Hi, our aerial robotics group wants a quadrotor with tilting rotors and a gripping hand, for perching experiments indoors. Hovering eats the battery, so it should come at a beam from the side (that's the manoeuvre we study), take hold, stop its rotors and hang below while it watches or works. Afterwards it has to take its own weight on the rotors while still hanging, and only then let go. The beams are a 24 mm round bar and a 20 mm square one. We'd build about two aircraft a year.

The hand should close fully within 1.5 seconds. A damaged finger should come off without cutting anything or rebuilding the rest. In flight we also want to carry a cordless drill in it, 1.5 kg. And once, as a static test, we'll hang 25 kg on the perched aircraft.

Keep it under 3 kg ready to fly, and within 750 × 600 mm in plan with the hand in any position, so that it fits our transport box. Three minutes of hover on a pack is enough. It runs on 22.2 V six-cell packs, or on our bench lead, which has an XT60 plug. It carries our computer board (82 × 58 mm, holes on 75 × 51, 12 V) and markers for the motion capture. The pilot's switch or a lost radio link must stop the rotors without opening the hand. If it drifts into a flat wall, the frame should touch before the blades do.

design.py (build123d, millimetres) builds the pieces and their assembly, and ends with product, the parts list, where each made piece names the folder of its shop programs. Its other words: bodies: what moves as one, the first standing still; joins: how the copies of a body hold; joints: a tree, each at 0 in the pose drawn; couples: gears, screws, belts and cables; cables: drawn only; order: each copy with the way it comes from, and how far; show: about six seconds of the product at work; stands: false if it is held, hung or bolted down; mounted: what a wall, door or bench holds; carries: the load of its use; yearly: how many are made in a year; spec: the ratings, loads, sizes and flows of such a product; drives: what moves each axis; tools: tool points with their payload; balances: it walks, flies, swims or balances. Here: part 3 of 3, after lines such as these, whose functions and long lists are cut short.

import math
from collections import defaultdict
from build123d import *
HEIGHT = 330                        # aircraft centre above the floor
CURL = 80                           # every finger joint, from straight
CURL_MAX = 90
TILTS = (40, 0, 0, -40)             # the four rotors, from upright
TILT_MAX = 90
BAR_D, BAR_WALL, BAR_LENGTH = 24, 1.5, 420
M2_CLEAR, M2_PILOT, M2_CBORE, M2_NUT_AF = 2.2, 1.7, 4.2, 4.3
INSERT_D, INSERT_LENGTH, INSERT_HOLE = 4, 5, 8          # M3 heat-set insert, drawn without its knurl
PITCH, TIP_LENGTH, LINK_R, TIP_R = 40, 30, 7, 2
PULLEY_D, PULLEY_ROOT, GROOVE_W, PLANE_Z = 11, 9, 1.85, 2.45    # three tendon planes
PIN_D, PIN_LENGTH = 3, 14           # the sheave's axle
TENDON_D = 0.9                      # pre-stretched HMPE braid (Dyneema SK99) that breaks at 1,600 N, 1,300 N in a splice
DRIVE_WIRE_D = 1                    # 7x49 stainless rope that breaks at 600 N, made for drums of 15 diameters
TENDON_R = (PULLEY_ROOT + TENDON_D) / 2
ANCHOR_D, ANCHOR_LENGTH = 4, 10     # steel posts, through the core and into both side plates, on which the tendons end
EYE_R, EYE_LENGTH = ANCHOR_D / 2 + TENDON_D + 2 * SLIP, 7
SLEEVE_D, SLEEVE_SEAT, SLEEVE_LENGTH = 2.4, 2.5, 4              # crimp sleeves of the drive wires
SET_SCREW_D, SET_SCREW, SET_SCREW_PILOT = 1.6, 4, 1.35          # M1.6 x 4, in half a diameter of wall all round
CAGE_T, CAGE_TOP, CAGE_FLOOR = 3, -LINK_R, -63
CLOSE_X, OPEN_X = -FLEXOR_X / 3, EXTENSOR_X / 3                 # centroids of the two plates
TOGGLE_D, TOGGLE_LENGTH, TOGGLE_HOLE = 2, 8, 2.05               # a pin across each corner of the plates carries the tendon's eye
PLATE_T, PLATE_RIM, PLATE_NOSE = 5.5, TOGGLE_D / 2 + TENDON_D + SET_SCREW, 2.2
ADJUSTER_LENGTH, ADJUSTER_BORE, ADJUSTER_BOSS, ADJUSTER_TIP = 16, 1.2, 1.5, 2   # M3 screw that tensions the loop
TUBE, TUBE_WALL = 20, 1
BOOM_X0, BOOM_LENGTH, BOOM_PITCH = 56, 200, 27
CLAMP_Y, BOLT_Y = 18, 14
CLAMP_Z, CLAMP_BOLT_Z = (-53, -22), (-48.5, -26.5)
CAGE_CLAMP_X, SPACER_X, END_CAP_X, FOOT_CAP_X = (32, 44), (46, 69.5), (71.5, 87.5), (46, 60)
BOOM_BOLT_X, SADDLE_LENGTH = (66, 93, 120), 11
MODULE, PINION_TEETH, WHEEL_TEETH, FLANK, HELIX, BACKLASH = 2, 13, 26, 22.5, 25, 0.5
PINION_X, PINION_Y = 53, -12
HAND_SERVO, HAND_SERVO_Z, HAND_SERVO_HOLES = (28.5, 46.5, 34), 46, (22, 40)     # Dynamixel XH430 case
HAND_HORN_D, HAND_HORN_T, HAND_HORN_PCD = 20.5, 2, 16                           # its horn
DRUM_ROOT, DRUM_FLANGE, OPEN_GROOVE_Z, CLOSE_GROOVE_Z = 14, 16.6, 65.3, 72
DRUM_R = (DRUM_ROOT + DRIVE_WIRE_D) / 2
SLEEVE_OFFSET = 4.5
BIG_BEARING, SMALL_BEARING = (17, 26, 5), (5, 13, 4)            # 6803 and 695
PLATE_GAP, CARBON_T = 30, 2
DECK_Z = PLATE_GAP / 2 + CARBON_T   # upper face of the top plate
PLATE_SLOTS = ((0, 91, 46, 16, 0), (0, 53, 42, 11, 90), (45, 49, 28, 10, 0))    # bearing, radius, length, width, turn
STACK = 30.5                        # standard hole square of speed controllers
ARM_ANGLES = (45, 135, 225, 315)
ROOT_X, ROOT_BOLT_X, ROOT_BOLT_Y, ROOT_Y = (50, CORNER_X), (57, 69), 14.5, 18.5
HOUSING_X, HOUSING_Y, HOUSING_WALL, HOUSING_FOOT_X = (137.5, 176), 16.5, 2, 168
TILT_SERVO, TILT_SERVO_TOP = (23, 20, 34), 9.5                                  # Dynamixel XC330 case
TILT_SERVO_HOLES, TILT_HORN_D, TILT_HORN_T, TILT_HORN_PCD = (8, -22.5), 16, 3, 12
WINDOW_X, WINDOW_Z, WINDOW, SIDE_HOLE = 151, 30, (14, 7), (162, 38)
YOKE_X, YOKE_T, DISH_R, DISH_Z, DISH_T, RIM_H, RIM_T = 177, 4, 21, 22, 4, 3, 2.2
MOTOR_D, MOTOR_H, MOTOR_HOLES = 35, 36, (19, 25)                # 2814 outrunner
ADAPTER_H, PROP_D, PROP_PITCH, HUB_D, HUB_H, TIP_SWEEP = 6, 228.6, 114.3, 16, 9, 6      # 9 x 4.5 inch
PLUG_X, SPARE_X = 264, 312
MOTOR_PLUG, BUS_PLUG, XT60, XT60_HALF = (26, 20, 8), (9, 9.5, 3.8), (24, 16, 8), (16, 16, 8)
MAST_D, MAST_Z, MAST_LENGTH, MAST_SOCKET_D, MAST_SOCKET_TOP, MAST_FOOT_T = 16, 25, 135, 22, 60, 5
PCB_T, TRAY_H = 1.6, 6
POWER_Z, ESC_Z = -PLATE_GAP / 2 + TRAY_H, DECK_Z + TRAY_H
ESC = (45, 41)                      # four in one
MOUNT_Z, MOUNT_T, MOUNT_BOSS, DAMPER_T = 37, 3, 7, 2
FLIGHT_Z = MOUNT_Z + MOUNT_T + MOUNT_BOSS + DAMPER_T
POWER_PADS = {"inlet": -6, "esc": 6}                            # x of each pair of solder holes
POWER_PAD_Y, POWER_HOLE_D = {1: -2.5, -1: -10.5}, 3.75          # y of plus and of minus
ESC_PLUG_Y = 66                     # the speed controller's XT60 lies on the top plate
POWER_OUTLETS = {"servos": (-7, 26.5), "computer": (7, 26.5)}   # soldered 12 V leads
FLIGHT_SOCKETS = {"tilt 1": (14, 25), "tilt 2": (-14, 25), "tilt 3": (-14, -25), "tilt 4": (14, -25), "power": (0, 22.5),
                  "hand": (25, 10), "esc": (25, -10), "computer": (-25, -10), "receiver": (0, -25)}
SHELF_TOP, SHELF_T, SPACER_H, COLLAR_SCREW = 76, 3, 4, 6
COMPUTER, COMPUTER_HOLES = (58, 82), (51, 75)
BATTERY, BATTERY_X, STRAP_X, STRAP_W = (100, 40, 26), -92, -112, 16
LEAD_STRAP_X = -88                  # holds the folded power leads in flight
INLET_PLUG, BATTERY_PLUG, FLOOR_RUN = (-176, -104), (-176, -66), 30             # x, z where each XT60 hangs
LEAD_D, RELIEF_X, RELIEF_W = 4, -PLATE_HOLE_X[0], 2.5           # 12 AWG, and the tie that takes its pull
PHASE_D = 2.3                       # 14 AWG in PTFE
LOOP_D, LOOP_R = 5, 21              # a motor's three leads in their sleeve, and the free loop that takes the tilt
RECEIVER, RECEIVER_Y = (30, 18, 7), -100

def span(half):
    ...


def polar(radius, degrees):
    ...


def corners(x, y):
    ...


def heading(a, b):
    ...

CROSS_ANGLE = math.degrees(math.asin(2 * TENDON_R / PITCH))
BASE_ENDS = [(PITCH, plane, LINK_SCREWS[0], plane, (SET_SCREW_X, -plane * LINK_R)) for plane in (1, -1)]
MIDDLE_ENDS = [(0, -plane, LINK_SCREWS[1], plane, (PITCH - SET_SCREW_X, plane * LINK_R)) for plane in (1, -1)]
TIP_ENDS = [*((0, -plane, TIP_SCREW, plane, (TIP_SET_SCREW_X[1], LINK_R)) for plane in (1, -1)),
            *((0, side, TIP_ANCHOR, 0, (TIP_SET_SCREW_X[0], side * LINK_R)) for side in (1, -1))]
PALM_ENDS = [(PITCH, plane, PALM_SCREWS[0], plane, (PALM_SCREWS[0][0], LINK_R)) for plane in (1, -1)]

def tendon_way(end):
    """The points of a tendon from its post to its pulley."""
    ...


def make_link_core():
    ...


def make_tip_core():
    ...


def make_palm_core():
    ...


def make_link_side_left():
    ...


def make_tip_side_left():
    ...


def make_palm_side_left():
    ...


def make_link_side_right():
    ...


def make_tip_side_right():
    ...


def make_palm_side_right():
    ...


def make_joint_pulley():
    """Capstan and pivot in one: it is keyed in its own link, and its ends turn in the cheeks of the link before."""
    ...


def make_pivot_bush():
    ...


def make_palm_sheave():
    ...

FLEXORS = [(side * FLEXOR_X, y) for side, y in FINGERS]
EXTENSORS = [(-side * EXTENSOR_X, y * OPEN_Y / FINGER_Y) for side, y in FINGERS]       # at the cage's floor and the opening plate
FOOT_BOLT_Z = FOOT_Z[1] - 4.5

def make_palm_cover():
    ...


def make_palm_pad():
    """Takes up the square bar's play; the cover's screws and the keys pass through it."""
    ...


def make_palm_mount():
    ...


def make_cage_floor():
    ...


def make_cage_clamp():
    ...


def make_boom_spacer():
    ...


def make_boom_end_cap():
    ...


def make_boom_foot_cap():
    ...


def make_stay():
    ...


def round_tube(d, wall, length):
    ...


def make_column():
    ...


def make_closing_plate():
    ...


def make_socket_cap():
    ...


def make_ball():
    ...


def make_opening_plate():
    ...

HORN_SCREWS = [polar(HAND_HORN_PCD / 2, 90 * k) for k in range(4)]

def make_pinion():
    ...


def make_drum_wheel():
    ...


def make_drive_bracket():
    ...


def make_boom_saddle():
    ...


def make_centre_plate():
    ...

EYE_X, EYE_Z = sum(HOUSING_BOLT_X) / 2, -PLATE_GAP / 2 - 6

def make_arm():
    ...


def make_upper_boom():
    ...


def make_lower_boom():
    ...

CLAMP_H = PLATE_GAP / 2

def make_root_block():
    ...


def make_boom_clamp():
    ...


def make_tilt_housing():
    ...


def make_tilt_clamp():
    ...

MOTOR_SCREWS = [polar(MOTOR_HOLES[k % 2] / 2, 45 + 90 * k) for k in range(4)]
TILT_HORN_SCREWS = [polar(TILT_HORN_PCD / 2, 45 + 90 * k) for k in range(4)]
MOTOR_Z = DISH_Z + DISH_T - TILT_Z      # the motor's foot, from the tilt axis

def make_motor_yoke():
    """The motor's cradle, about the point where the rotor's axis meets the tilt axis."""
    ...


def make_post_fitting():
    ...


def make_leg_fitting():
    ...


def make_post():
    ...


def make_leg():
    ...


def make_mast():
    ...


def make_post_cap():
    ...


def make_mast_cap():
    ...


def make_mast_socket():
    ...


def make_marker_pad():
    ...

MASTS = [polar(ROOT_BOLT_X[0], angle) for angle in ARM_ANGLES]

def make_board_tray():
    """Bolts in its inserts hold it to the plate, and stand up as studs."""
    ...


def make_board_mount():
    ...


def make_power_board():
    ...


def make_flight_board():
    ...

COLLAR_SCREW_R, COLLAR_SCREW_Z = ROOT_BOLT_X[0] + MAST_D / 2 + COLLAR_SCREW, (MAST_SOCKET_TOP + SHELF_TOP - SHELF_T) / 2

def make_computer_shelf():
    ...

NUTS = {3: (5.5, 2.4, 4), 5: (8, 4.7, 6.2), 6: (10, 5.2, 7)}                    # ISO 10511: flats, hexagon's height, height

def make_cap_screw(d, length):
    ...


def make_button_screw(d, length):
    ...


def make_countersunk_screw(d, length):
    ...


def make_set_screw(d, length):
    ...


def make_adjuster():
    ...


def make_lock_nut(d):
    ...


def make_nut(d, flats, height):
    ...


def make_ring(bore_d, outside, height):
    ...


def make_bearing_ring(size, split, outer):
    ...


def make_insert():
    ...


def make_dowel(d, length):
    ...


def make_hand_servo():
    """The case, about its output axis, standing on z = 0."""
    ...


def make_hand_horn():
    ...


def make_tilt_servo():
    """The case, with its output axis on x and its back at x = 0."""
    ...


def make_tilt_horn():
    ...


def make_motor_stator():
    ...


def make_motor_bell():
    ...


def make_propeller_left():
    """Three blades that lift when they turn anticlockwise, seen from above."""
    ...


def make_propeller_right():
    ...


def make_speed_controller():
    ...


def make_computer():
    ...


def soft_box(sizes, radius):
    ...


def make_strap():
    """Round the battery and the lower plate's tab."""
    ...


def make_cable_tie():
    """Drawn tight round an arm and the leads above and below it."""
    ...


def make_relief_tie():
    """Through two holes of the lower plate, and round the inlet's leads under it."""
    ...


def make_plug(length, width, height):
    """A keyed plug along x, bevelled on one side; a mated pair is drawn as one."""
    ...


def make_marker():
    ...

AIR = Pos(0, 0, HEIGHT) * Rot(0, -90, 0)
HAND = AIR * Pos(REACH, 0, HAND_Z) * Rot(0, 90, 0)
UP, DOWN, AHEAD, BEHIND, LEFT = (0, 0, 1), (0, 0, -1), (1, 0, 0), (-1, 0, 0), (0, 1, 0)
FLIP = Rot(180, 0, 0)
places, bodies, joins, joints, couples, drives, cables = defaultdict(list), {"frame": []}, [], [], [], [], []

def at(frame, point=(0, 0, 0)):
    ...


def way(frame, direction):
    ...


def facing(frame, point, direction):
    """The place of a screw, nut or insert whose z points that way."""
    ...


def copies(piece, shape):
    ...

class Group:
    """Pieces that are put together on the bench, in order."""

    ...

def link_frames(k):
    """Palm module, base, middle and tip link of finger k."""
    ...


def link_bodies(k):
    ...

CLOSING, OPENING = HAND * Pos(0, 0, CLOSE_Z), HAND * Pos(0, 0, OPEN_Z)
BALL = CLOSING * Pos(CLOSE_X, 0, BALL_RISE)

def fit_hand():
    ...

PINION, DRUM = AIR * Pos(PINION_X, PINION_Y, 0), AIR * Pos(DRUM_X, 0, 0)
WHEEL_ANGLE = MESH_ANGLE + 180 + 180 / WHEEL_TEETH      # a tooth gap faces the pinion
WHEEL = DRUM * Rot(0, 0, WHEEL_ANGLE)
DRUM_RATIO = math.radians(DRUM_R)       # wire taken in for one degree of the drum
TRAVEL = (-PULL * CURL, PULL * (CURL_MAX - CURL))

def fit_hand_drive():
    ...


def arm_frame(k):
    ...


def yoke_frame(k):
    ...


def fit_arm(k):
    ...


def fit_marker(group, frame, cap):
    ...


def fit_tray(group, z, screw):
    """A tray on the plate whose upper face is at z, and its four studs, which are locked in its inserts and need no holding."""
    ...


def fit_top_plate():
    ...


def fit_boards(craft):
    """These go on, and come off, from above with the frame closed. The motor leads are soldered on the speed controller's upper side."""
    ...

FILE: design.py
def fit_aircraft():
    craft, underside = Group("aircraft"), -DECK_Z
    lower = craft.put("Centre plate", AIR * Pos(0, 0, underside))
    fit_tray(craft, -PLATE_GAP / 2, "Screw M3x16")
    craft.put("Power board", AIR * Pos(0, 0, POWER_Z))      # with all its leads soldered on
    craft.drive_in("Lock nut M3", [AIR * Pos(x, y, POWER_Z + PCB_T) for x, y in corners(STACK, STACK)], 10)
    craft.tie("Relief tie", AIR * Pos(RELIEF_X, 0, underside), [lower])
    battery = craft.put("Battery", AIR * Pos(BATTERY_X, 0, -PLATE_GAP / 2))
    for piece, x in (("Battery strap", STRAP_X), ("Lead strap", LEAD_STRAP_X)):
        craft.tie(piece, AIR * Pos(x, 0, -PLATE_GAP / 2), [battery, lower])
    # Each arm is bolted to the lower plate as soon as it lies in its blocks. The bolts' ends stand up and guide the top plate.
    for k in range(4):
        frame, upper = arm_frame(k), Group(f"upper root block {k + 1}")
        craft.put("Root block", frame * FLIP, DOWN, 20)
        craft.take(fit_arm(k), way(AIR, UP), 120)
        name = upper.put("Root block", frame)
        upper.drive_in("Insert M3", [frame * Pos(ROOT_BOLT_X[1], y, CLAMP_H) for y in span(ROOT_BOLT_Y)], 8, pressed_in=name)
        craft.take(upper, way(AIR, UP), 20)
        craft.drive_in("Screw M3x40", [facing(frame, (ROOT_BOLT_X[1], y, underside), DOWN) for y in span(ROOT_BOLT_Y)], 45)
    craft.put("Boom clamp", AIR * FLIP, DOWN, 20)
    craft.put("Lower boom", AIR, UP, 20)
    craft.put("Boom clamp", AIR, UP, 20)
    craft.take(fit_top_plate(), way(AIR, UP), 60)
    craft.drive_in("Lock nut M3", [arm_frame(k) * Pos(ROOT_BOLT_X[1], y, DECK_Z) for k in range(4) for y in span(ROOT_BOLT_Y)], 10)
    sockets = []
    for frame in (arm_frame(k) * Pos(ROOT_BOLT_X[0], 0, 0) for k in range(4)):
        sockets.append(craft.put("Mast socket", frame))
        craft.drive_in("Screw M3x45", [frame * Pos(0, y, DECK_Z + MAST_FOOT_T) for y in span(ROOT_BOLT_Y)], 50)
        craft.drive_in("Lock nut M3", [facing(frame, (0, y, underside), DOWN) for y in span(ROOT_BOLT_Y)], 10)
    fit_boards(craft)

    craft.put("Upper boom", AIR * Pos(0, 0, BOOM_PITCH), UP, 20)
    craft.take(fit_hand_drive(), way(AIR, UP), 60)
    saddle = Group("saddle")
    name = saddle.put("Boom saddle", AIR * Pos(BOOM_BOLT_X[2], 0, 0))
    saddle.drive_in("Insert M3", [facing(AIR, (BOOM_BOLT_X[2], y, DECK_Z + 0.5), DOWN) for y in span(BOLT_Y)], 8, pressed_in=name)
    craft.take(saddle, way(AIR, UP), 30)
    craft.drive_in("Screw M3x40", [facing(AIR, (x, y, underside), DOWN) for x in BOOM_BOLT_X for y in span(BOLT_Y)], 45)
    craft.put("Boom foot cap", HAND, UP, 50)
    craft.put("Boom spacer", HAND, UP, 40)
    craft.take(fit_hand(), way(HAND, BEHIND), 30)
    craft.put("Boom end cap", HAND, AHEAD, 20)
    craft.drive_in("Screw M3x60", [facing(HAND, (END_CAP_X[1], y, z), AHEAD) for z in CLAMP_BOLT_Z for y in span(BOLT_Y)], 65)
    craft.drive_in("Screw M3x30", [facing(HAND, (FOOT_CAP_X[1], y, FOOT_BOLT_Z), AHEAD) for y in span(BOLT_Y)], 35)

    masts = [craft.put("Mast", AIR * Pos(x, y, MAST_Z), UP, 40, join=(socket, "glue")) for (x, y), socket in zip(MASTS, sockets)]
    shelf = Group("computer")
    shelf.put("Computer shelf", AIR)
    shelf.drive_in("Spacer", [AIR * Pos(x, y, SHELF_TOP) for x, y in corners(*COMPUTER_HOLES)], 8)
    shelf.put("Computer", AIR * Pos(0, 0, SHELF_TOP + SPACER_H))
    shelf.drive_in("Forming screw M2x12", [AIR * Pos(x, y, SHELF_TOP + SPACER_H + PCB_T) for x, y in corners(*COMPUTER_HOLES)], 25)
    craft.take(shelf, way(AIR, UP), 110)
    craft.drive_in("Set screw M3", [facing(arm_frame(k), (COLLAR_SCREW_R, 0, COLLAR_SCREW_Z), AHEAD) for k in range(4)], 8)
    for k, mast in enumerate(masts):
        frame = arm_frame(k) * Pos(ROOT_BOLT_X[0], 0, 0)
        cap = craft.put("Mast cap", frame, UP, 20, join=(mast, "glue"))
        if k == 1:
            fit_marker(craft, frame, cap)
    for k in range(4):
        hub, rotor = yoke_frame(k) * Pos(0, 0, MOTOR_Z + MOTOR_H + ADAPTER_H), f"rotor {k + 1}"
        craft.put("Propeller right" if k % 2 else "Propeller left", hub * Rot(0, 0, 60), UP, 25, body=rotor)
        craft.put("Washer M6", hub * Pos(0, 0, HUB_H), UP, 15, body=rotor)
        craft.put("Lock nut M6", hub * Pos(0, 0, HUB_H + 1.6), UP, 15, body=rotor)
    for piece, (x, z) in (("Power plug", INLET_PLUG), ("Battery plug", BATTERY_PLUG)):
        craft.put(piece, AIR * Pos(x, 0, z), DOWN, 10)
    craft.put("Power plug", AIR * Pos(XT60[2] / 2 - HEIGHT, 0, INLET_PLUG[1] - FLOOR_RUN - XT60[0] / 2) * Rot(0, 90, 0), UP, 10)
    craft.put("Perch bar", facing(HAND, (0, -BAR_LENGTH * 0.4, BAR_Z), LEFT), UP, 220)
    return craft


# The bar lies against the middle links of all three fingers.
BAR_Z = PITCH * math.sin(math.radians(CURL)) + (
    (PITCH / 2 + PITCH * math.cos(math.radians(CURL))) * math.sin(math.radians(2 * CURL)) - LINK_R - BAR_D / 2) / -math.cos(math.radians(2 * CURL))
order = fit_aircraft().steps


# ================================================================ Tendons

LANE = TENDON_D / 2                 # two strands lie side by side in a groove


def spot(body, frame, point, heading, z=0):
    """A tendon's point in a link's plane, and the way it runs there."""
    return [body, at(frame, (*point, z)), way(frame, (*polar(1, heading), 0))]


def on_pulley(body, frame, centre_x, side, course, z, along=0):
    x, y = polar(TENDON_R, course + 90 * side)
    dx, dy = polar(along, course)
    return spot(body, frame, (centre_x + x + dx, y + dy), course, z)


def over_joint(k, j, side, arrives, leaves, z, lane=0):
    """A tendon over the pulley of joint j. On the grip side it takes a full turn, so that it stays on the pulley as the joint closes."""
    (before, after), (inner, outer) = link_frames(k)[j - 1:j + 1], link_bodies(k)[j - 1:j + 1]
    if side < 0:
        return [on_pulley(inner, before, PITCH, side, arrives, z + lane, -0.5), on_pulley(outer, after, 0, side, leaves, z + lane, 0.5)]
    step = (360 + arrives - leaves - CURL_MAX - 5) / 4
    return [*(on_pulley(inner, before, PITCH, side, arrives - step * n, z - LANE) for n in range(4)),
            *(on_pulley(outer, after, 0, side, leaves + step * n, z + LANE * (1 - n)) for n in (1, 0))]


def eye(k, j, end):
    """A tendon's end, from its pulley to its post and round it, and the course on which it leaves the pulley."""
    (post, *bends, start), plane = tendon_way(end), end[3]
    body, frame, z = link_bodies(k)[j], link_frames(k)[j], plane * (PLANE_Z - LANE) if plane else end[1] * LANE
    last = bends[0] if bends else start
    course = heading(tuple(last), tuple(post))
    loop = [spot(body, frame, tuple(post + Vector(polar((ANCHOR_D + TENDON_D) / 2, course + 90 - turn)))[:2], course - turn, z) for turn in (0, 90, 180)]
    throat = spot(body, frame, tuple(post - Vector(polar(EYE_LENGTH, course)))[:2], course, z)
    under = [spot(body, frame, tuple(bend)[:2], course, z) for bend in bends]
    return [*under, throat, *loop], heading(tuple(start), tuple(bends[0] if bends else post))


def rope(d, finish, through):
    cables.append({"d": d, "finish": finish, "through": through})


def backward(through):
    return [[body, point, [-v for v in course]] for body, point, course in reversed(through)]


BRAID = "light grey plastic"


def string_finger(k):
    palm, rise, (flexor_end, extensor_end) = link_frames(k)[0], way(HAND, UP), TIP_ENDS[2:]
    # Four passive tendons cross between neighbouring joints and keep their angles equal.
    for j, first, last in ((1, PALM_ENDS, MIDDLE_ENDS), (2, BASE_ENDS, TIP_ENDS)):
        for plane, first_end, last_end in zip((1, -1), first, last):
            (start, back), (end, leaves) = eye(k, j - 1, first_end), eye(k, j + 1, last_end)
            arrives, cross, z = back % 360 - 180, -plane * CROSS_ANGLE, plane * PLANE_Z
            rope(TENDON_D, BRAID, [*backward(start), *over_joint(k, j, plane, arrives, cross, z, plane * LANE),
                                   *over_joint(k, j + 1, -plane, cross, leaves, z, plane * LANE), *end])
    end, leaves = eye(k, 3, flexor_end)
    rope(TENDON_D, BRAID, backward([["closing plate", at(CLOSING, (*FLEXORS[k], -PLATE_T / 2)), rise], *over_joint(k, 1, 1, 90, 0, 0),
                                    *over_joint(k, 2, 1, 0, 0, 0), *over_joint(k, 3, 1, 0, leaves, 0), *end]))
    end, leaves = eye(k, 3, extensor_end)
    rope(TENDON_D, BRAID, backward([["opening plate", at(OPENING, (*EXTENSORS[k], -PLATE_T / 2)), rise], on_pulley("frame", palm, 0, 1, 90, 0, -0.5),
                                    *(on_pulley("frame", palm, 0, 1, course, 0) for course in (40, -CROSS_ANGLE)),
                                    *over_joint(k, 1, -1, -CROSS_ANGLE, 0, 0, LANE), *over_joint(k, 2, -1, 0, 0, 0, LANE),
                                    *over_joint(k, 3, -1, 0, leaves, 0, LANE), *end]))


def string_drum(side, z, start):
    """A drive wire from its plate, round the drum, into the sleeve."""
    mouth = math.degrees(math.asin(SLEEVE_OFFSET / DRUM_R))
    wrap = (side * WHEEL_ANGLE + mouth - 25 - 90) % 360 + 360
    turns = [(side * (90 + wrap * n / 8), z + 1.2 * (0.8 - n / 8)) for n in range(9)]
    wound = [["drum" if n > 6 else "frame", at(DRUM, (*polar(DRUM_R, angle), height)), way(DRUM, (*polar(1, angle + side * 90), 0))]
             for n, (angle, height) in enumerate(turns)]
    rope(DRIVE_WIRE_D, "stainless steel", [*start, *wound, ["drum", at(WHEEL, (0, side * SLEEVE_OFFSET, z)), way(WHEEL, BEHIND)]])


for finger in range(3):
    string_finger(finger)
SINK = way(HAND, DOWN)
string_drum(1, CLOSE_GROOVE_Z, [["ball", at(BALL, (0, 0, SLEEVE_LENGTH)), SINK], ["closing plate", at(CLOSING, (CLOSE_X, 0, -PLATE_T - 1)), SINK],
                                ["frame", at(HAND, (CLOSE_X, 0, CAGE_FLOOR - CAGE_T)), SINK]])
string_drum(-1, OPEN_GROOVE_Z, [["opening plate", at(OPENING, (OPEN_X, 0, z)), SINK] for z in (ADJUSTER_TIP + SLEEVE_LENGTH, ADJUSTER_TIP - ADJUSTER_LENGTH - 3)])


# ================================================================ Wiring where it runs inside
#
# Rail      Source                                        Feeds
# 22.2 V    one XT60 inlet, two 30 A fuses side by side   power board; 12 AWG and an XT60 on to the speed controller (19 A to hover,
#                                                         56 A at most; 60 A with both converters)
# 12 V      power board, 5 A converter, fused             the five servos (4.9 A all stalled), each socket behind its own fast fuse
# 12 V      power board, second converter, fused          computer and its fan (1 A)
# 5 V       flight board's own converter, 0.6 A           receiver. It draws on the pack through the speed controller's ribbon, or on the
#                                                         servos' 12 V, whichever is higher, and works down to 7 V
# 3.3 V     flight board, 0.3 A                           controller, inertial sensor, bus drivers
#
# The inlet takes the battery or the bench lead, never both. The bench lead is in, and the battery's plug hangs beside it.
# For flight the two are mated, and plug and slack are folded under the rear tab and held by the lead strap, 20 mm clear of the blades at any tilt.
# The pack is charged outside on its balance lead, and like all flight packs has no cut-out of its own. No rail is switched off at low
# voltage, since the controller and the grip must outlast the pack: the flight board watches its voltage and current, warns at 21.6 V
# and calls for a landing at 21 V, in flight or on the perch. The main fuses pull out from below, through the lower plate's centre hole.
#
# Load                       Driver or input                          Cable
# rotor motors 1 to 4        speed controller, 4 x 55 A               three 14 AWG PTFE leads (45 A) inside the arm, MR60, sleeved loop
# tilt servos 1 to 4         flight board J2 to J5, half-duplex bus   three cores along the arm; the encoder answers on the same bus
# hand servo                 flight board J6, RS-485 with a TVS       four cores; it reports angle and current
# speed controller           flight board J7, DShot, volts, current   seven-core ribbon
# computer                   flight board J8, serial                  three cores, on a three-pole plug unlike the receiver's
# receiver (motor cut)       flight board J9, serial and one switch   its switch, or a lost link, shuts the gate of the four DShot lines;
#                                                                     the hand stays powered. Pulling the XT60 cuts everything.
#

def lead(d, finish, frame, points, start=(), radius=None):
    """A cable along straight runs, bent round each corner at a little over three diameters, or on the radius given."""
    points = [Vector(p) for p in points]
    runs = [(b - a).normalized() for a, b in zip(points, points[1:])]
    through = [(points[0], runs[0])]
    for corner, before, after in zip(points[1:], runs, runs[1:]):
        setback = (radius or 3.1 * d) * math.tan(math.radians(before.get_angle(after)) / 2)
        through += [(corner - before * setback, before), (corner + after * setback, after)]
    through.append((points[-1], runs[-1]))
    kept = [now for last, now in zip([None, *through], through) if not last or (now[0] - last[0]).dot(last[1]) > 0.3]
    cables.append({"d": d, "finish": finish, "through": [*start, *(["frame", at(frame, tuple(p)), way(frame, tuple(run))] for p, run in kept)]})


def in_arm(k, x, y, z):
    """A point of the aircraft frame in arm k's frame."""
    return (*polar(math.hypot(x, y), math.degrees(math.atan2(y, x)) - ARM_ANGLES[k]), z)


BLACK_WIRE, RED_WIRE, WHITE_WIRE = "black rubber", "#c0202a plastic", "white plastic"
FLIGHT_TOP, POWER_TOP, ON_ARM = FLIGHT_Z + PCB_T, POWER_Z + PCB_T, TUBE / 2 + 1.5
BESIDE = HOUSING_Y + 4              # close to the housing, and clear of the blades at full tilt


def wire_arm(k):
    arm, (sx, sy) = arm_frame(k), corners(2, 2)[k]
    plug_z = TUBE / 2 + MOTOR_PLUG[2] / 2
    for n, finish in enumerate((BLACK_WIRE, RED_WIRE, BLACK_WIRE)):
        pad_x, x, y, z = 6.5 + 2.6 * n, 27.4 + PHASE_D * n, 32.2 - PHASE_D * n, (1 - n) * (PHASE_D + 0.1)
        drop, pole = in_arm(k, sx * x, sy * y, z), 5 * n - 5
        lead(PHASE_D, finish, arm, [in_arm(k, sx * pad_x, sy * ESC[1] / 2, ESC_Z + 0.8), in_arm(k, sx * pad_x, sy * y, ESC_Z + 0.8), (*drop[:2], ESC_Z + 0.8), drop,
                                    (200, drop[1], z), (214, 13.5, z), (222 + n, 13.5, z), (235 + 2 * n, 13.5, plug_z),
                                    (245 + n, pole, plug_z), (PLUG_X - MOTOR_PLUG[0] / 2, pole, plug_z)])
    # The motor's lead flexes at each tilt, so it comes back to its plug in a half circle of over four diameters.
    yoke, mouth, crest = yoke_frame(k), PLUG_X + MOTOR_PLUG[0] / 2, plug_z + 2 * LOOP_R
    lead(LOOP_D, BLACK_WIRE, arm, [(mouth, 0, crest), (mouth + LOOP_R, 0, crest), (mouth + LOOP_R, 0, plug_z), (mouth, 0, plug_z)],
         [[f"yoke {k + 1}", at(yoke, (x, 0, MOTOR_Z + 4)), way(yoke, AHEAD)] for x in (MOTOR_D / 2, DISH_R + 2)], LOOP_R)
    x, y, _ = in_arm(k, *FLIGHT_SOCKETS[f"tilt {k + 1}"], 0)
    side, inside = math.copysign(1, y), TILT_SERVO[1] / 2
    lead(2.6, BLACK_WIRE, arm, [(x, y, FLIGHT_TOP), (x, y, 66), (44, side * 19, 66), (66, side * 19, 46), (80.5, 0, 34), (80.5, 0, ON_ARM), (108, 0, ON_ARM),
                                (128, -BESIDE, WINDOW_Z), (WINDOW_X, -BESIDE, WINDOW_Z), (WINDOW_X, -inside, WINDOW_Z)])
    # The bus runs on from the servo to a spare plug at the arm's end.
    lead(2.2, RED_WIRE, arm, [(WINDOW_X, inside, WINDOW_Z), (WINDOW_X, BESIDE, WINDOW_Z), (130, BESIDE, 14), (126, 14, EYE_Z), (138, 0, EYE_Z), (176, 0, EYE_Z),
                              (200, 0, -ON_ARM), (SPARE_X - BUS_PLUG[0] / 2, 0, -ON_ARM)])

def wire_body():
    for side, finish in ((1, RED_WIRE), (-1, BLACK_WIRE)):
        y, end, pair, plug_z = POWER_PAD_Y[side], side * 3.6, side * 2.2, DECK_Z + XT60[2] / 2
        # To the speed controller: out between the plates, up through the left tab's slot, and back through a plug.
        lead(LEAD_D, finish, AIR, [(POWER_PADS["esc"], y, POWER_TOP), (POWER_PADS["esc"], y, 5), (pair, y + 20, 5), (pair, 106, -1), (end, 106, plug_z + 5),
                                   (end, ESC_PLUG_Y + XT60[0] / 2 + 3, plug_z), (end, ESC_PLUG_Y + XT60[0] / 2, plug_z)])
        lead(LEAD_D, finish, AIR, [(end, ESC_PLUG_Y - XT60[0] / 2, plug_z), (end, ESC_PLUG_Y - XT60[0] / 2 - 6, plug_z), (pair, ESC[1] / 2 + 8, ESC_Z + 0.8),
                                   (pair, ESC[1] / 2, ESC_Z + 0.8)])
        (x, z), back = BATTERY_PLUG, BATTERY_X - BATTERY[0] / 2
        lead(LEAD_D, finish, AIR, [(back, end, -2), (back - 13, end, -2), (back - 13, end, z), (x + XT60_HALF[0] / 2, end, z)])
        (x, z), pad, tied = INLET_PLUG, POWER_PADS["inlet"], (side * LEAD_D / 2, -DECK_Z - LEAD_D / 2)
        lead(LEAD_D, finish, AIR, [(pad, y, POWER_Z), (pad, y, -24), (RELIEF_X + 6, *tied), (RELIEF_X - 12, *tied), (x + 50, end, z), (x + XT60[0] / 2, end, z)])
        twist = [(x - XT60[0] / 2 - 20 * n, *(a + b for a, b in zip(polar(side * 2.2, 90 * n), (0, z)))) for n in range(1, 7)]
        lead(LEAD_D, finish, AIR, [(x - XT60[0] / 2, end, z), *twist, (XT60[2] / 2 - HEIGHT, end, z), (XT60[2] / 2 - HEIGHT, end, z - FLOOR_RUN)])
    slot_y, under = PLATE_SLOTS[1][1], SHELF_TOP + SPACER_H
    x, y = POWER_OUTLETS["servos"]
    socket_x, socket_y = FLIGHT_SOCKETS["power"]
    lead(3, RED_WIRE, AIR, [(x, y, POWER_TOP), (x, y, 5), (x - 9, slot_y, 5), (socket_x, slot_y, FLIGHT_TOP + 2.5), (socket_x, socket_y - 4, FLIGHT_TOP + 2.5)])
    x, y = POWER_OUTLETS["computer"]
    lead(2.4, RED_WIRE, AIR, [(x, y, POWER_TOP), (x, y, 5), (x + 7, slot_y, 5), (x, slot_y, 70), (x, 12, 70), (x, 12, under)])
    x, y = FLIGHT_SOCKETS["hand"]
    lead(2.6, BLACK_WIRE, AIR, [(x, y, FLIGHT_TOP), (x, y, 66), (PINION_X - HAND_SERVO[0] / 2, y, 66)])
    x, y = FLIGHT_SOCKETS["esc"]
    lead(1, WHITE_WIRE, AIR, [(x, y, FLIGHT_TOP), (x, y, 59), (34, y, 59), (34, 0, ESC_Z + 3), (ESC[0] / 2, 0, ESC_Z + 3)])
    x, y = FLIGHT_SOCKETS["computer"]
    lead(2, WHITE_WIRE, AIR, [(x, y, FLIGHT_TOP), (x, y, 61), (-14, y, 69), (-14, y, under)])
    x, y = FLIGHT_SOCKETS["receiver"]
    middle = DECK_Z + RECEIVER[2] / 2
    lead(2, WHITE_WIRE, AIR, [(x, y, FLIGHT_TOP), (x, y, 63), (x, -48, 63), (x, -72, middle), (x, RECEIVER_Y + RECEIVER[1] / 2, middle)])


for arm_number in range(4):
    wire_arm(arm_number)
wire_body()


# ================================================================ Pieces

GREEN, RED, CARBON = "#35b04a plastic", "#d8262c plastic", "#232426 plastic"
LAMINATE = "phenolic laminate"
MADE = {
    ("PLA", GREEN): ("Link core", "Tip core", "Palm core",
                     "Palm cover", "Palm mount", "Stay", "Cage clamp", "Cage floor", "Closing plate", "Socket cap", "Opening plate",
                     "Boom spacer", "Boom end cap", "Boom foot cap", "Boom saddle", "Drive bracket", "Drum wheel", "Pinion", "Marker pad", "Computer shelf"),
    ("PETG", RED): ("Boom clamp", "Root block", "Tilt housing", "Tilt clamp", "Motor yoke", "Post fitting", "Leg fitting", "Post cap", "Mast socket",
                    "Mast cap", "Board tray", "Board mount"),
    (LAMINATE, CARBON): ("Centre plate", "Arm", "Upper boom", "Lower boom", "Column", "Post", "Leg", "Mast"),
    ("aluminium 7075-T6", "#35904a anodised aluminium"): ("Joint pulley", "Link side left", "Link side right", "Tip side left", "Tip side right",
                                                          "Palm side left", "Palm side right"),
    ("phosphor bronze", "bronze"): ("Pivot bush",),
    ("acetal (POM)", GREEN): ("Palm sheave",),
    ("EPDM rubber", "black rubber"): ("Palm pad",),
    ("stainless steel 303", "stainless steel"): ("Ball",),
    ("FR4", "green"): ("Power board", "Flight board"),
}


def bought(name, grams, finish, material, threads=(), **more):
    return {"bought": name, "grams": grams, "finish": finish, "material": material, **({"threads": list(threads)} if threads else {}), **more}


def tapped(d, pitch, start, end):
    return {"male": False, "d": d, "pitch": pitch, "from": list(start), "to": list(end)}


def forming(name, d, pitch, length, head=2.5, start=0):
    """A screw that forms its own thread in a printed pilot hole."""
    thread = {"male": True, "d": d, "pitch": -pitch, "from": [0, 0, -start], "to": [0, 0, -length]}
    return bought(f"thread-forming {name} M{d}x{length}", round(0.006 * d * d * (length + head * d), 2), "blackened steel", "steel", [thread])


HAND_SERVO_NAME = "bus servo Dynamixel XH430-W210, 12 V 1.3 A, 2.5 N m, RS-485, 12-bit absolute encoder"
TILT_SERVO_NAME = "bus servo Dynamixel XC330-T181, 12 V 0.9 A, 0.8 N m, 12-bit absolute encoder"
MOTOR_NAME = "brushless outrunner motor 2814, 900 KV, 12N14P, 22.2 V, 30 A continuous and 45 A for a minute, M6 adapter"
STUD_Z = MOTOR_H + ADAPTER_H
BOUGHT = {
    "Hand servo case": bought(HAND_SERVO_NAME, 76, "black plastic", "aluminium",
                              [tapped(2.5, 0.45, (x, y - PINION_Y, 0), (x, y - PINION_Y, 4)) for x, y in corners(*HAND_SERVO_HOLES)]),
    "Hand servo horn": bought(HAND_SERVO_NAME, 6, "aluminium", "aluminium", [tapped(2, 0.4, (x, y, 0), (x, y, -HAND_HORN_T - 1.8)) for x, y in HORN_SCREWS]),
    "Tilt servo case": bought(TILT_SERVO_NAME, 21, "black plastic", "PA6-GF30",
                              [tapped(2, 0.4, (0, y, TILT_SERVO_HOLES[1]), (5.5, y, TILT_SERVO_HOLES[1])) for y in span(TILT_SERVO_HOLES[0])]),
    "Tilt servo horn": bought(TILT_SERVO_NAME, 2, "black plastic", "aluminium", [tapped(2, 0.4, (0, y, z), (0.2 - TILT_HORN_T, y, z)) for y, z in TILT_HORN_SCREWS]),
    "Motor stator": bought(MOTOR_NAME, 62, "black paint", "aluminium", [tapped(3, 0.5, (x, y, 0), (x, y, 6)) for x, y in MOTOR_SCREWS]),
    "Motor bell": bought(MOTOR_NAME, 45, "black paint", "steel", [{"male": True, "d": 6, "pitch": 1, "from": [0, 0, STUD_Z + 20], "to": [0, 0, STUD_Z + 6]}]),
    "Propeller left": bought("three-blade propeller 9 x 4.5 inch, anticlockwise", 14, "black plastic", "PA6-GF30"),
    "Propeller right": bought("three-blade propeller 9 x 4.5 inch, clockwise", 14, "black plastic", "PA6-GF30"),
    "Speed controller": bought("four-in-one brushless speed controller, 6S 25.2 V, 4 x 55 A, DShot, current sensor", 18, "black plastic", "FR4"),
    "Computer": bought("single-board computer 82 x 58 with heat sink and fan, 12 V 12 W", 85, "black plastic", "FR4"),
    "Battery": bought("lithium polymer battery 6S 22.2 V 1300 mAh 100C, with balance lead", 200, "black plastic", "plastic"),
    "Battery strap": bought("hook-and-loop battery strap 16 mm", 4, "black fabric", "fabric"),
    "Lead strap": bought("hook-and-loop strap 16 x 250 mm", 5, "black fabric", "fabric"),
    "Receiver": bought("radio receiver 2.4 GHz, 5 V, serial output and one switched output, with failsafe", 5, "white plastic", "ABS"),
    "Motor plug": bought("MR60 three-pole plug and socket, 60 A", 8, "#f0b428 plastic", "PA6"),
    "Bus plug": bought("JST EH three-pole plug", 0.3, "white plastic", "PA6"),
    "Power plug": bought("XT60 two-pole plug and socket, 60 A", 7, "#f0b428 plastic", "PA6"),
    "Battery plug": bought("XT60 two-pole socket, 60 A", 4, "#f0b428 plastic", "PA6"),
    "Relief tie": bought("cable tie 2.5 mm", 0.2, "white plastic", "PA6"),
    "Cable tie": bought("cable tie 3.6 mm", 0.5, "white plastic", "PA6"),
    "Marker": bought("motion-capture marker 15 mm on its base", 2.5, "light grey plastic", "ABS"),
    "Damper": bought("silicone damping washer 3 x 7 x 2", 0.1, "black rubber", "silicone"),
    "Spacer": bought("nylon spacer 2.2 x 5 x 4", 0.1, "black plastic", "PA6"),
    "Wire sleeve": bought("stainless crimp sleeve for 1 mm wire rope", 0.1, "stainless steel", "stainless steel 304"),
    "Anchor post": bought(f"stainless spacer {M2_CLEAR} x {ANCHOR_D} x {ANCHOR_LENGTH}", 0.7, "stainless steel", "stainless steel 303"),
    "Adjuster": bought(f"vented hexagon screw M3x{ADJUSTER_LENGTH}, bore {ADJUSTER_BORE}", 1, "stainless steel", "stainless steel 304",
                       [{"male": True, "d": 3, "pitch": 0.5, "from": [0, 0, 0], "to": [0, 0, -ADJUSTER_LENGTH]}]),
    "Shim ring": bought("shim ring 5 x 7 x 1", 0.15, "steel", "steel"),
    **{f"Bearing {size} {ring} ring": {"bought": f"BEARING {size}"} for size in (6803, 695) for ring in ("outer", "inner")},
    "Sheave pin": {"bought": f"ISO2338 {PIN_D}x{PIN_LENGTH}"},
    "Toggle pin": {"bought": f"ISO2338 {TOGGLE_D}x{TOGGLE_LENGTH}"},
    "Insert M3": {"bought": f"INSERT M3x{INSERT_LENGTH}"},
    **{f"Nut M{d}": {"bought": f"ISO4032 M{d}", "finish": "blackened steel"} for d in (2, 3)},
    **{f"Washer M{d}": {"bought": f"ISO7089 M{d}"} for d in (5, 6)},
    **{f"Lock nut M{d}": {"bought": f"ISO10511 M{d}"} for d in NUTS},
    **{name: {"bought": "ISO4762 " + name.split()[1]} for name in places if name.startswith("Screw")},
    "Button screw M3x30": {"bought": "ISO7380 M3x30"},      # threaded up to its head
    **{f"Forming screw M2x{length}": forming("socket cap screw", 2, 0.4, length) for length in (6, 7, 12)},
    "Countersunk screw M2x6": forming("countersunk socket screw", 2, 0.4, 6, 0.5, 1.3),
    "Set screw M1.6": forming("socket set screw", SET_SCREW_D, 0.35, SET_SCREW, -0.3),
    "Set screw M3": forming("socket set screw", 3, 0.5, COLLAR_SCREW, -0.2),
    "Perch bar": bought("carbon tube 24 x 21", 68, "#3a3b3d plastic", "carbon fibre", prop=True),
}

if __name__ == "__main__":
    assembly = Compound(children=[
        *copies("Link core", make_link_core()),  # Link core
        *copies("Link side left", make_link_side_left()),  # Link side left
        *copies("Link side right", make_link_side_right()),  # Link side right
        *copies("Tip core", make_tip_core()),  # Tip core
        *copies("Tip side left", make_tip_side_left()),  # Tip side left
        *copies("Tip side right", make_tip_side_right()),  # Tip side right
        *copies("Palm core", make_palm_core()),  # Palm core
        *copies("Palm side left", make_palm_side_left()),  # Palm side left
        *copies("Palm side right", make_palm_side_right()),  # Palm side right
        *copies("Joint pulley", make_joint_pulley()),  # Joint pulley
        *copies("Pivot bush", make_pivot_bush()),  # Pivot bush
        *copies("Palm sheave", make_palm_sheave()),  # Palm sheave
        *copies("Palm cover", make_palm_cover()),  # Palm cover
        *copies("Palm pad", make_palm_pad()),  # Palm pad
        *copies("Palm mount", make_palm_mount()),  # Palm mount
        *copies("Column", make_column()),  # Column
        *copies("Stay", make_stay()),  # Stay
        *copies("Cage clamp", make_cage_clamp()),  # Cage clamp
        *copies("Cage floor", make_cage_floor()),  # Cage floor
        *copies("Closing plate", make_closing_plate()),  # Closing plate
        *copies("Socket cap", make_socket_cap()),  # Socket cap
        *copies("Ball", make_ball()),  # Ball
        *copies("Opening plate", make_opening_plate()),  # Opening plate
        *copies("Boom spacer", make_boom_spacer()),  # Boom spacer
        *copies("Boom end cap", make_boom_end_cap()),  # Boom end cap
        *copies("Boom foot cap", make_boom_foot_cap()),  # Boom foot cap
        *copies("Upper boom", make_upper_boom()),  # Upper boom
        *copies("Lower boom", make_lower_boom()),  # Lower boom
        *copies("Boom clamp", make_boom_clamp()),  # Boom clamp
        *copies("Boom saddle", make_boom_saddle()),  # Boom saddle
        *copies("Drive bracket", make_drive_bracket()),  # Drive bracket
        *copies("Drum wheel", make_drum_wheel()),  # Drum wheel
        *copies("Pinion", make_pinion()),  # Pinion
        *copies("Centre plate", make_centre_plate()),  # Centre plate
        *copies("Root block", make_root_block()),  # Root block
        *copies("Arm", make_arm()),  # Arm
        *copies("Tilt housing", make_tilt_housing()),  # Tilt housing
        *copies("Tilt clamp", make_tilt_clamp()),  # Tilt clamp
        *copies("Motor yoke", make_motor_yoke()),  # Motor yoke
        *copies("Post fitting", make_post_fitting()),  # Post fitting
        *copies("Leg fitting", make_leg_fitting()),  # Leg fitting
        *copies("Post", make_post()),  # Post
        *copies("Leg", make_leg()),  # Leg
        *copies("Post cap", make_post_cap()),  # Post cap
        *copies("Mast socket", make_mast_socket()),  # Mast socket
        *copies("Mast", make_mast()),  # Mast
        *copies("Mast cap", make_mast_cap()),  # Mast cap
        *copies("Marker pad", make_marker_pad()),  # Marker pad
        *copies("Board tray", make_board_tray()),  # Board tray
        *copies("Board mount", make_board_mount()),  # Board mount
        *copies("Power board", make_power_board()),  # Power board
        *copies("Flight board", make_flight_board()),  # Flight board
        *copies("Computer shelf", make_computer_shelf()),  # Computer shelf
        *copies("Hand servo case", make_hand_servo()),  # Hand servo case
        *copies("Hand servo horn", make_hand_horn()),  # Hand servo horn
        *copies("Tilt servo case", make_tilt_servo()),  # Tilt servo case
        *copies("Tilt servo horn", make_tilt_horn()),  # Tilt servo horn
        *copies("Motor stator", make_motor_stator()),  # Motor stator
        *copies("Motor bell", make_motor_bell()),  # Motor bell
        *copies("Propeller left", make_propeller_left()),  # Propeller left
        *copies("Propeller right", make_propeller_right()),  # Propeller right
        *copies("Speed controller", make_speed_controller()),  # Speed controller
        *copies("Computer", make_computer()),  # Computer
        *copies("Battery", soft_box(BATTERY, 2)),  # Battery
        *copies("Battery strap", make_strap()),  # Battery strap
        *copies("Lead strap", make_strap()),  # Lead strap
        *copies("Receiver", soft_box(RECEIVER, 1)),  # Receiver
        *copies("Motor plug", make_plug(*MOTOR_PLUG)),  # Motor plug
        *copies("Bus plug", make_plug(*BUS_PLUG)),  # Bus plug
        *copies("Power plug", make_plug(*XT60)),  # Power plug
        *copies("Battery plug", make_plug(*XT60_HALF)),  # Battery plug
        *copies("Relief tie", make_relief_tie()),  # Relief tie
        *copies("Cable tie", make_cable_tie()),  # Cable tie
        *copies("Marker", make_marker()),  # Marker
        *copies("Damper", make_ring(3, 7, DAMPER_T)),  # Damper
        *copies("Spacer", make_ring(M2_CLEAR, 5, SPACER_H)),  # Spacer
        *copies("Bearing 6803 outer ring", make_bearing_ring(BIG_BEARING, 20, True)),  # Bearing 6803 outer ring
        *copies("Bearing 6803 inner ring", make_bearing_ring(BIG_BEARING, 20, False)),  # Bearing 6803 inner ring
        *copies("Bearing 695 outer ring", make_bearing_ring(SMALL_BEARING, 7.7, True)),  # Bearing 695 outer ring
        *copies("Bearing 695 inner ring", make_bearing_ring(SMALL_BEARING, 7.7, False)),  # Bearing 695 inner ring
        *copies("Sheave pin", make_dowel(PIN_D, PIN_LENGTH)),  # Sheave pin
        *copies("Toggle pin", make_dowel(TOGGLE_D, TOGGLE_LENGTH)),  # Toggle pin
        *copies("Anchor post", make_ring(M2_CLEAR, ANCHOR_D, ANCHOR_LENGTH)),  # Anchor post
        *copies("Adjuster", make_adjuster()),  # Adjuster
        *copies("Wire sleeve", make_ring(DRIVE_WIRE_D, SLEEVE_D, SLEEVE_LENGTH)),  # Wire sleeve
        *copies("Insert M3", make_insert()),  # Insert M3
        *copies("Shim ring", make_ring(5, 7, 1)),  # Shim ring
        *copies("Washer M5", make_ring(5.3, 10, 1)),  # Washer M5
        *copies("Washer M6", make_ring(6.4, 12, 1.6)),  # Washer M6
        *copies("Nut M2", make_nut(2, 4, 1.6)),  # Nut M2
        *copies("Nut M3", make_nut(3, *NUTS[3][:2])),  # Nut M3
        *copies("Lock nut M3", make_lock_nut(3)),  # Lock nut M3
        *copies("Lock nut M5", make_lock_nut(5)),  # Lock nut M5
        *copies("Lock nut M6", make_lock_nut(6)),  # Lock nut M6
        *copies("Set screw M1.6", make_set_screw(SET_SCREW_D, SET_SCREW)),  # Set screw M1.6
        *copies("Set screw M3", make_set_screw(3, COLLAR_SCREW)),  # Set screw M3
        *copies("Countersunk screw M2x6", make_countersunk_screw(2, 6)),  # Countersunk screw M2x6
        *copies("Button screw M3x30", make_button_screw(3, 30)),  # Button screw M3x30
        *copies("Forming screw M2x6", make_cap_screw(2, 6)),  # Forming screw M2x6
        *copies("Forming screw M2x7", make_cap_screw(2, 7)),  # Forming screw M2x7
        *copies("Forming screw M2x12", make_cap_screw(2, 12)),  # Forming screw M2x12
        *copies("Screw M2x6", make_cap_screw(2, 6)),  # Screw M2x6
        *copies("Screw M2x14", make_cap_screw(2, 14)),  # Screw M2x14
        *copies("Screw M2x16", make_cap_screw(2, 16)),  # Screw M2x16
        *copies("Screw M2x18", make_cap_screw(2, 18)),  # Screw M2x18
        *copies("Screw M2.5x12", make_cap_screw(2.5, 12)),  # Screw M2.5x12
        *copies("Screw M3x8", make_cap_screw(3, 8)),  # Screw M3x8
        *copies("Screw M3x10", make_cap_screw(3, 10)),  # Screw M3x10
        *copies("Screw M3x16", make_cap_screw(3, 16)),  # Screw M3x16
        *copies("Screw M3x22", make_cap_screw(3, 22)),  # Screw M3x22
        *copies("Screw M3x30", make_cap_screw(3, 30)),  # Screw M3x30
        *copies("Screw M3x40", make_cap_screw(3, 40)),  # Screw M3x40
        *copies("Screw M3x45", make_cap_screw(3, 45)),  # Screw M3x45
        *copies("Screw M3x60", make_cap_screw(3, 60)),  # Screw M3x60
        *copies("Screw M5x55", make_cap_screw(5, 55)),  # Screw M5x55
        *copies("Perch bar", round_tube(BAR_D, BAR_WALL, BAR_LENGTH)),  # Perch bar
    ])


def spun(turns):
    return {f"rotor {k + 1}": 720 * turns for k in range(4)}


def tilted(left, right):
    """The rotors of each side at that angle from upright."""
    return {f"tilt {k + 1}": (left if k < 2 else right) - TILTS[k] for k in range(4)}


OPENED = TRAVEL[0] / DRUM_RATIO * WHEEL_TEETH / PINION_TEETH
product = {
    "name": "Tilt-rotor quadrotor with a three-fingered perching hand",
    "yearly": 2,
    "pieces": {**{name: {"folder": name.lower().replace(" ", "_"), "material": material, "finish": finish}
                  for (material, finish), names in MADE.items() for name in names}, **BOUGHT},
    "bodies": bodies,
    "joins": joins,
    "joints": joints,
    "couples": couples,
    "drives": drives,
    "tools": [{"on": "Link core-1", "at": at(HAND, (0, 0, BAR_Z)), "payload_kg": 1.5}],
    "carries": [{"on": ["Centre plate-1"], "newtons": 245}],        # the test load of 25 kg, hung on the perched aircraft
    "cables": cables,
    "order": order,
    "balances": True,               # it flies
    "stands": False,
    "mounted": ["Perch bar-1"],
    "show": [
        {"move": spun(1), "seconds": 1},
        {"move": {**spun(3), **tilted(-TILT_MAX, TILT_MAX)}, "seconds": 1, "steady": True},
        {"move": {**spun(5), "hand servo": OPENED}, "seconds": 1.3, "steady": True},
        {"move": {**spun(7), **tilted(-70, 70)}, "seconds": 1.2, "steady": True},
        {"move": {**spun(9), "hand servo": 0}, "seconds": 1.3, "steady": True},
        {"move": {**spun(10), **{f"tilt {k + 1}": 0 for k in range(4)}}, "seconds": 1},
    ],
    "spec": {"grams": 2600, "volts": 22.2},
}
